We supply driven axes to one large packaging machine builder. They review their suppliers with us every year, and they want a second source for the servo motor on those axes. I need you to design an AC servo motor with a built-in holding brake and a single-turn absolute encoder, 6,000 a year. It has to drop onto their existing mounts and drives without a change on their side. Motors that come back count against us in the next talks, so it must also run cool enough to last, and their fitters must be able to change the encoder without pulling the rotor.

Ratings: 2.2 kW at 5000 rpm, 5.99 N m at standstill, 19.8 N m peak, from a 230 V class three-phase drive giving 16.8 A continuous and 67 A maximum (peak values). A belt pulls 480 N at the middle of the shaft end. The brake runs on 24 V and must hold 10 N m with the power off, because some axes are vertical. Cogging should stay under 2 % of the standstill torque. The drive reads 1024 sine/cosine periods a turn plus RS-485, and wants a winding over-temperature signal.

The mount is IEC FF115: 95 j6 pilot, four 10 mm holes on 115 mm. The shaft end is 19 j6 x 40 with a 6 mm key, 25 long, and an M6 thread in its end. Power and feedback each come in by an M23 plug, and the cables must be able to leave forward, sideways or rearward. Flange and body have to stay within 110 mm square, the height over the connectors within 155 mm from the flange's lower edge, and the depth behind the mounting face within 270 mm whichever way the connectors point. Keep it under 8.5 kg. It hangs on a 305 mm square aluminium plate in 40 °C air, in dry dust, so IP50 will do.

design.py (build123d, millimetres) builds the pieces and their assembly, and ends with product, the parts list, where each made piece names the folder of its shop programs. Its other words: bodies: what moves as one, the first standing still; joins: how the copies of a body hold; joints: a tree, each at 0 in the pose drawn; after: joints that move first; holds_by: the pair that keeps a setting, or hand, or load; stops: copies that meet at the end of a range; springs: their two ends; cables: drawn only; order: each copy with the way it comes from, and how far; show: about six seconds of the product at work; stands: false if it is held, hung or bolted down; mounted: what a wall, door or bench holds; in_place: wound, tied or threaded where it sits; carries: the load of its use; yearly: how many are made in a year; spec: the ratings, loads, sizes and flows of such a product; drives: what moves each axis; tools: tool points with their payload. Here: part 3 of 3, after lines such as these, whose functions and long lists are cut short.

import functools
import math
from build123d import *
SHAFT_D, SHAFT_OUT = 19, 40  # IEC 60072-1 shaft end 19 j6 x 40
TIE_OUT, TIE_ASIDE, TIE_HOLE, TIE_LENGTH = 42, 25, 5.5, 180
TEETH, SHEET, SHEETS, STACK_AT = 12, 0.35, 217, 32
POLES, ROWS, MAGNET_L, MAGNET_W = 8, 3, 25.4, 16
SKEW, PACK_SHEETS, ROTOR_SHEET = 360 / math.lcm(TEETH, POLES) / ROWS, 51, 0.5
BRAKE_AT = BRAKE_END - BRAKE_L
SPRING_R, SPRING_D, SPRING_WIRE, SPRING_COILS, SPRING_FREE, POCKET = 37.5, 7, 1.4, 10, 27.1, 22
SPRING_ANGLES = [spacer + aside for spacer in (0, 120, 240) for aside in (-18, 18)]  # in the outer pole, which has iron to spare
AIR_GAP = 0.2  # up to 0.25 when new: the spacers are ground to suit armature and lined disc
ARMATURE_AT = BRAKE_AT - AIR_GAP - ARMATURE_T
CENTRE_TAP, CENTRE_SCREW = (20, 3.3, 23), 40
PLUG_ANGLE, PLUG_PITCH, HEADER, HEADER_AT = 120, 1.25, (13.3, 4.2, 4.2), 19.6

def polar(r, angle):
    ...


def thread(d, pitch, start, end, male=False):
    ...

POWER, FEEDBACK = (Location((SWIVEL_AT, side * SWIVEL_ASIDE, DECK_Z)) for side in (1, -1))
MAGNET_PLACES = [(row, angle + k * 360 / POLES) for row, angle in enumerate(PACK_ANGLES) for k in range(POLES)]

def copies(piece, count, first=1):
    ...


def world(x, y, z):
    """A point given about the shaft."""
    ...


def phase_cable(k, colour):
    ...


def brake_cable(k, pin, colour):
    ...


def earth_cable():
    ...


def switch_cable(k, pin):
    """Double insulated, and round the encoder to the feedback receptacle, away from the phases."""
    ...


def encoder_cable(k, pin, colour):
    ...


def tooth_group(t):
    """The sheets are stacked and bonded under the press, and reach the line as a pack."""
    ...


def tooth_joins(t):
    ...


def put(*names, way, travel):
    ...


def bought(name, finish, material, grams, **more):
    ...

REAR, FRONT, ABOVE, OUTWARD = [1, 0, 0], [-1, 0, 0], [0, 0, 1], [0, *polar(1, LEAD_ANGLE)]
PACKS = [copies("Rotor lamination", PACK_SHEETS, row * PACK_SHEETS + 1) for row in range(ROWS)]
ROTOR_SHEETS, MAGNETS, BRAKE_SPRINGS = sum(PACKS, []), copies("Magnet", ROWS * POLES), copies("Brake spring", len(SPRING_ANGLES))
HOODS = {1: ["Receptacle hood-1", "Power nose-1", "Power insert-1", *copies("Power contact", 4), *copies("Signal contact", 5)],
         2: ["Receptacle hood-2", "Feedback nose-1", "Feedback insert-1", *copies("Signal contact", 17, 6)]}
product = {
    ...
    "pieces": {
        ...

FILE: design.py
        "Tie bolt": bought(f"socket head tie bolt M5 x {TIE_LENGTH}, 12.9", "blackened steel", "steel", 29, threads=[thread(5, 0.8, (0, 0, 22 - TIE_LENGTH), (0, 0, -TIE_LENGTH), male=True)]),
        "Cover screw": {"bought": "TAPPING 2.9x9.5", "finish": "blackened steel"},
        "Base screw": {"bought": "ISO7045 M3x8", "finish": "blackened steel"},
        "Hood screw": {"bought": "ISO7380 M2.5x8", "finish": "blackened steel"},
        "Plate screw": {"bought": "ISO10642 M4x25"},
        "Brake screw": {"bought": "ISO4762 M4x20"},
        "Centre screw": {"bought": f"ISO4762 M4x{CENTRE_SCREW}"},
        "Cap screw": {"bought": "ISO7045 M2x12"},
        "Ear screw": {"bought": "ISO7045 M2x5"},
        "Tether screw": {"bought": "ISO7045 M3x5"},
        "Earth washer": bought("DIN 6798 A serrated lock washer M3", "zinc steel", "spring steel", 0.06),
        "Duct screw": {"bought": "ISO7045 M3x6"},
        "Earth screw": {"bought": "ISO7045 M3x5"},
        "Tether washer": {"bought": "ISO7089 M3"},
    },
    "bodies": {
        "frame": ["Stator housing-1"],
        "rotor": ["Shaft-1", "Shaft key-1", "Core key-1", *ROTOR_SHEETS, *MAGNETS, "Magnet band-1", *copies("Balance ring", 2), "Front bearing inner ring-1", "Shaft circlip-1",
                  "Rear bearing inner ring-1", "Brake hub-1", "Hub key-1", "Brake disc-1", "Brake lining-1",
                  "Encoder spindle-1", "Glass disc-1", "Centre screw-1", "Spindle circlip-1", *copies("Encoder bearing inner ring", 2)],
        "armature": ["Armature-1"],
        **{body: [f"Receptacle elbow-{k}", f"Swivel O-ring-{k}", f"Hood screw-{k}", *HOODS[k]] for k, body in ((1, "power elbow"), (2, "feedback elbow"))},
    },
    # Screws go in with thread locker, but for the earth screw and the cover's tapping screws; tie bolts 3 N m, centre screw 1.5 N m.
    "joins": [
        *[join for t in range(TEETH) for join in tooth_joins(t)],
        # The dovetailed ring of teeth is also shrunk into the housing, and the resin also fills the slots and the play at the dowels
        *[[resin, "Stator housing-1", "glue"] for resin in ("Front potting-1", "Rear potting-1")],
        *[[name, "Stator housing-1", "press"] for name in copies("Stator dowel", 2)],
        *[[name, "Rear potting-1", "glue"] for name in (*copies("Thermal switch", 3), "Switch lead-1", "Connection board-1")],
        ["Stator header-1", "Connection board-1", "solder"],
        *[[a, b, "glue"] for pack in PACKS for a, b in zip(pack, pack[1:])],  # bonding varnish
        *[[name, "Shaft-1", "press"] for name in (*ROTOR_SHEETS, *copies("Balance ring", 2), "Front bearing inner ring-1", "Rear bearing inner ring-1", "Brake hub-1", "Shaft key-1")],  # the key is tight on its flanks
        *[[name, PACKS[k // POLES][PACK_SHEETS // 2], "glue"] for k, name in enumerate(MAGNETS)],  # each lies on fifty sheets
        *[[name, "Magnet band-1", "glue"] for name in MAGNETS],
        ["Brake lining-1", "Brake disc-1", "overmould"],
        ["Brake coil-1", "Brake potting-1", "glue"], ["Brake potting-1", "Brake body-1", "glue"],
        ["Stator plug-1", "Lead duct-1", "glue"],
        ["Glass disc-1", "Encoder spindle-1", "glue"],
        *[[name, "Encoder spindle-1", "glue"] for name in copies("Encoder bearing inner ring", 2)],
        *[[name, "Encoder body-1", "glue"] for name in copies("Encoder bearing outer ring", 2)],  # the compound cures with the wave spring's preload on
        *[[name, "Encoder body-1", "press"] for name in copies("Board dowel", 2)],
        ["Encoder header-1", "Encoder board-1", "solder"], ["Encoder plug-1", "Encoder header-1", "snap"],
        ["Dust plug-1", "Encoder cap-1", "press"],
        *[[name, "Stator housing-1", "glue"] for name in ("Top label-1", *copies("Side label", 2))],
    ],
    "joints": [
        {"name": "brake", "type": "slide", "on": "frame", "moves": "armature", "at": world(0, 0, ARMATURE_AT), "axis": REAR, "range": [0, AIR_GAP]},
        {"name": "shaft", "type": "hinge", "on": "frame", "moves": "rotor", "at": world(0, 0, 0), "axis": REAR, "after": {"brake": AIR_GAP}},
        # Each elbow turns outward: inward it would strike its neighbour
        {"name": "power swivel", "type": "hinge", "on": "frame", "moves": "power elbow", "at": list(POWER.position), "axis": ABOVE, "range": [-180, 0],
         "holds_by": ["Friction sleeve-1", "Receptacle elbow-1"]},
        {"name": "feedback swivel", "type": "hinge", "on": "frame", "moves": "feedback elbow", "at": list(FEEDBACK.position), "axis": ABOVE, "range": [0, 180],
         "holds_by": ["Friction sleeve-2", "Receptacle elbow-2"]},
    ],
    "stops": [
        {"joint": "brake", "at": 0, "between": ["Armature-1", "Brake lining-1"]},
        {"joint": "brake", "at": AIR_GAP, "between": ["Armature-1", "Brake body-1"]},
        *[{"joint": joint, "at": angle, "between": [f"Receptacle elbow-{k}", f"Receptacle base-{k}"]}
          for k, joint, end in ((1, "power swivel", -180), (2, "feedback swivel", 180)) for angle in (0, end)],
    ],
    "springs": [{"copy": name, "from": ["armature", world(*polar(SPRING_R, angle), BRAKE_AT - AIR_GAP)],
                 "to": ["frame", world(*polar(SPRING_R, angle), BRAKE_AT + POCKET)]} for name, angle in zip(BRAKE_SPRINGS, SPRING_ANGLES)],
    # With the magnets at 100 C and the skew counted, 72 turns a phase give 6.1 N m at 16.8 A and 21 N m at 67 A, and cog under 1 %; at 5000 rpm they raise 240 V at most, on a 325 V bus.
    # The brake's coil moves the armature, which is no axis of its own. Cold, 890 ampere-turns pull 1300 N against the springs' 655 N. At 140 C and 21.6 V,
    # 545 pull 1030 N at the 0.2 gap and 700 N at 0.35, and still release at 0.38.
    "drives": [
        {"joint": "shaft", "by": ["Stator coil-1", "Magnet-1"], "rated": 5.99, "peak": 19.8, "speed": 30000, "brake": True},
    ],
    "tools": [{"on": "Shaft-1", "at": world(0, 0, -SHAFT_OUT / 2), "payload_kg": 49}],
    "carries": [{"on": ["Shaft-1"], "newtons": 480}],
    # The drive, the fuses, the 24 V supply, the brake's suppressor and the stop circuit stand in the machine's cabinet; the wiring ends at the receptacles.
    # Motor rail: three phases, 230 V class, 16.8 A peak continuous and 67 A at most, from the drive to power pins A, B, C; 1.5 mm2 leads to the stator plug;
    #   the connection board joins four coils a phase in series, and the phases in star.
    # Earth: power pin D, 1.5 mm2, to its own locked screw on bare metal in the rear housing; unpainted joint faces bond the other shells.
    # Brake rail: 24 V 0.7 A from the drive's brake relay to power pins F and G; 0.5 mm2 leads to the coil.
    # Encoder rail: 5 V 0.1 A from the drive to feedback pins 9 and 10; sine on 1 and 2, cosine on 3 and 4, RS-485 on 5 and 6; eight leads to the board's plug.
    # Thermal switches: one a phase, normally closed, in series, by the stator plug to feedback pins 13 and 14 and the drive's input, which cuts the motor rail.
    #   Caps, leads and plug keep reinforced insulation from the winding.
    "cables": [
        *[phase_cable(k, colour) for k, colour in enumerate(("brown plastic", "black plastic", "blue plastic"))],
        earth_cable(),
        brake_cable(0, "F", "white plastic"), brake_cable(1, "G", "black plastic"),
        *[switch_cable(k, pin) for k, pin in enumerate((13, 14))],
        *[encoder_cable(k, pin, f"{colour} plastic") for k, (pin, colour) in enumerate(zip((9, 10, 1, 2, 3, 4, 5, 6), ("red", "blue", "white", "brown", "orange", "black", "grey", "green")))],
    ],
    "order": [
        *[tooth_group(t) for t in range(TEETH)],

        {"group": "stator", "steps": [
            *[put(f"@tooth {t + 1}", way=REAR, travel=110) for t in range(TEETH)],
            put(copies("Thermal switch", 3), way=REAR, travel=10),
            put("Switch lead-1", way=REAR, travel=10),
            put("Connection board-1", way=REAR, travel=10),
            put("Stator header-1", way=REAR, travel=10)]},
        put("Stator housing-1", way=ABOVE, travel=10),
        put(copies("Stator dowel", 2), way=[0, 0, -1], travel=10),
        put("@stator", way=FRONT, travel=120),  # the housing is at 200 C, and 0.27 wider than the stator
        {"put": ["Front potting-1"], "in_place": "poured"},
        {"put": ["Rear potting-1"], "in_place": "poured"},
        {"group": "flange", "steps": [
            put("Front flange-1", way=REAR, travel=10),
            put("Front bearing outer ring-1", "Front bearing inner ring-1", way=REAR, travel=25),
            put("Bore circlip-1", way=REAR, travel=10),
            put("Housing O-ring-1", way=REAR, travel=20)]},
        put("@flange", way=FRONT, travel=25),
        {"group": "brake disc", "steps": [put("Brake disc-1", way=REAR, travel=5), put("Brake lining-1", way=REAR, travel=10)]},  # in the mould
        {"group": "brake", "steps": [
            put("Brake body-1", way=FRONT, travel=10),
            put("Brake coil-1", way=FRONT, travel=30),
            {"put": ["Brake potting-1"], "in_place": "poured"},
            put(BRAKE_SPRINGS, way=FRONT, travel=30),
            put("Armature-1", way=FRONT, travel=15),
            put(copies("Brake spacer", 3), way=FRONT, travel=15),
            put("@brake disc", way=FRONT, travel=15),
            put("Brake plate-1", way=FRONT, travel=15),
            put(copies("Plate screw", 3), way=FRONT, travel=30),  # a toothed gauge holds the disc on centre
            put("Lead duct-1", way=OUTWARD, travel=15),
            put(copies("Duct screw", 2), way=OUTWARD, travel=15),
            put("Stator plug-1", way=OUTWARD, travel=15),
            put("Lead grommet-1", way=REAR, travel=15)]},
        *[{"group": f"pack {row + 1}", "steps": [put(sheet, way=REAR, travel=5) for sheet in pack]} for row, pack in enumerate(PACKS)],  # stacked and bonded under the press
        {"group": "rear housing", "steps": [put("Rear housing-1", way=FRONT, travel=10), put("Wave spring-1", way=FRONT, travel=25), put("Housing O-ring-2", way=FRONT, travel=20)]},
        {"group": "rotor", "steps": [
            put("Shaft-1", way=REAR, travel=10),
            put("Balance ring-1", way=REAR, travel=165),
            put("Core key-1", way=ABOVE, travel=15),
            *[put(f"@pack {row + 1}", way=REAR, travel=165) for row in range(ROWS)],
            put("Balance ring-2", way=REAR, travel=85),
            *[put(name, way=[0, *polar(1, angle)], travel=15) for name, (_, angle) in zip(MAGNETS, MAGNET_PLACES)],
            {"put": ["Magnet band-1"], "in_place": "wound"},
            put("Hub key-1", way=ABOVE, travel=15),
            put("Brake hub-1", way=REAR, travel=75),
            put("@brake", way=REAR, travel=70),  # with 24 V on its coil, so that the disc is free to find the hub's teeth
            put("Rear bearing inner ring-1", "Rear bearing outer ring-1", way=REAR, travel=20),
            put("@rear housing", way=REAR, travel=25),
            put(copies("Brake screw", 3), way=REAR, travel=55)]},
        put("@rotor", way=REAR, travel=230),  # on a guide against the magnets' pull; the last 5 mm mate the stator plug
        put(copies("Tie bolt", 4), way=REAR, travel=215),
        put("Shaft circlip-1", way=FRONT, travel=55),
        put("Earth lug-1", way=REAR, travel=40),
        put("Earth washer-1", way=REAR, travel=40),
        put("Earth screw-1", way=REAR, travel=40),
        *[put(f"Receptacle base-{k}", f"Friction sleeve-{k}", f"Base O-ring-{k}", f"Receptacle elbow-{k}", f"Swivel O-ring-{k}", way=ABOVE, travel=20) for k in HOODS],
        put(copies("Base screw", 8), way=ABOVE, travel=50),
        *[put(parts, way=FRONT, travel=35) for parts in HOODS.values()],
        put(copies("Hood screw", 2), way=ABOVE, travel=15),
        {"group": "encoder", "steps": [
            put("Encoder body-1", way=REAR, travel=10),
            put(copies("Board dowel", 2), way=REAR, travel=10),
            put("Encoder bearing outer ring-1", "Encoder bearing inner ring-1", way=REAR, travel=25),
            put("Encoder wave spring-1", way=REAR, travel=20),
            put("Encoder bearing outer ring-2", "Encoder bearing inner ring-2", way=REAR, travel=15),
            put("Encoder spindle-1", way=REAR, travel=40),
            put("Spindle circlip-1", way=FRONT, travel=20),
            put("Glass disc-1", way=REAR, travel=10),
            put("Encoder board-1", way=REAR, travel=10),
            put("Encoder header-1", way=REAR, travel=10),
            put("Encoder cap-1", way=REAR, travel=10),
            put(copies("Cap screw", 3), way=REAR, travel=20),
            put("Encoder tether-1", way=FRONT, travel=20),
            put(copies("Ear screw", 2), way=FRONT, travel=20)]},
        put("@encoder", way=REAR, travel=45),
        put("Centre screw-1", way=REAR, travel=55),
        put(copies("Tether washer", 2), way=REAR, travel=30),
        put(copies("Tether screw", 2), way=REAR, travel=35),
        put("Dust plug-1", way=REAR, travel=10),
        put("Encoder plug-1", way=[0, *polar(1, PLUG_ANGLE)], travel=5),
        put("Cover O-ring-1", way=REAR, travel=15),
        put("Rear cover-1", way=REAR, travel=20),
        put(copies("Cover screw", 4), way=REAR, travel=20),
        put("Shaft key-1", way=ABOVE, travel=15),
        put("Top label-1", way=ABOVE, travel=10),
        put("Side label-1", way=[0, 1, 0], travel=10),
        put("Side label-2", way=[0, -1, 0], travel=10),
    ],
    "show": [
        {"move": {"power swivel": -90, "feedback swivel": 90}, "seconds": 1},
        {"move": {"power swivel": 0, "feedback swivel": 0}, "seconds": 0.8},
        {"move": {"brake": AIR_GAP}, "seconds": 0.3},
        {"move": {"shaft": 1440}, "seconds": 2, "steady": True},
        {"move": {"shaft": 1350}, "seconds": 0.5},
        {"move": {"shaft": 1080}, "seconds": 1.1},
        {"move": {"brake": 0}, "seconds": 0.3},
    ],
    "stands": False,
    "mounted": ["Front flange-1"],
    "spec": {
        "size": [264, 98.3, 140], "grams": 7300, "volts": 230, "watts": 2200, "ip": 50,
        "mates": [["Front flange-1", "PCD 115"]],
        "loads": [{"on": "Shaft-1", "newtons": 480, "way": [0, 0, -1], "at": world(0, 0, -SHAFT_OUT / 2)}, {"joint": "shaft", "newton_metres": 19.8}],
    },
}
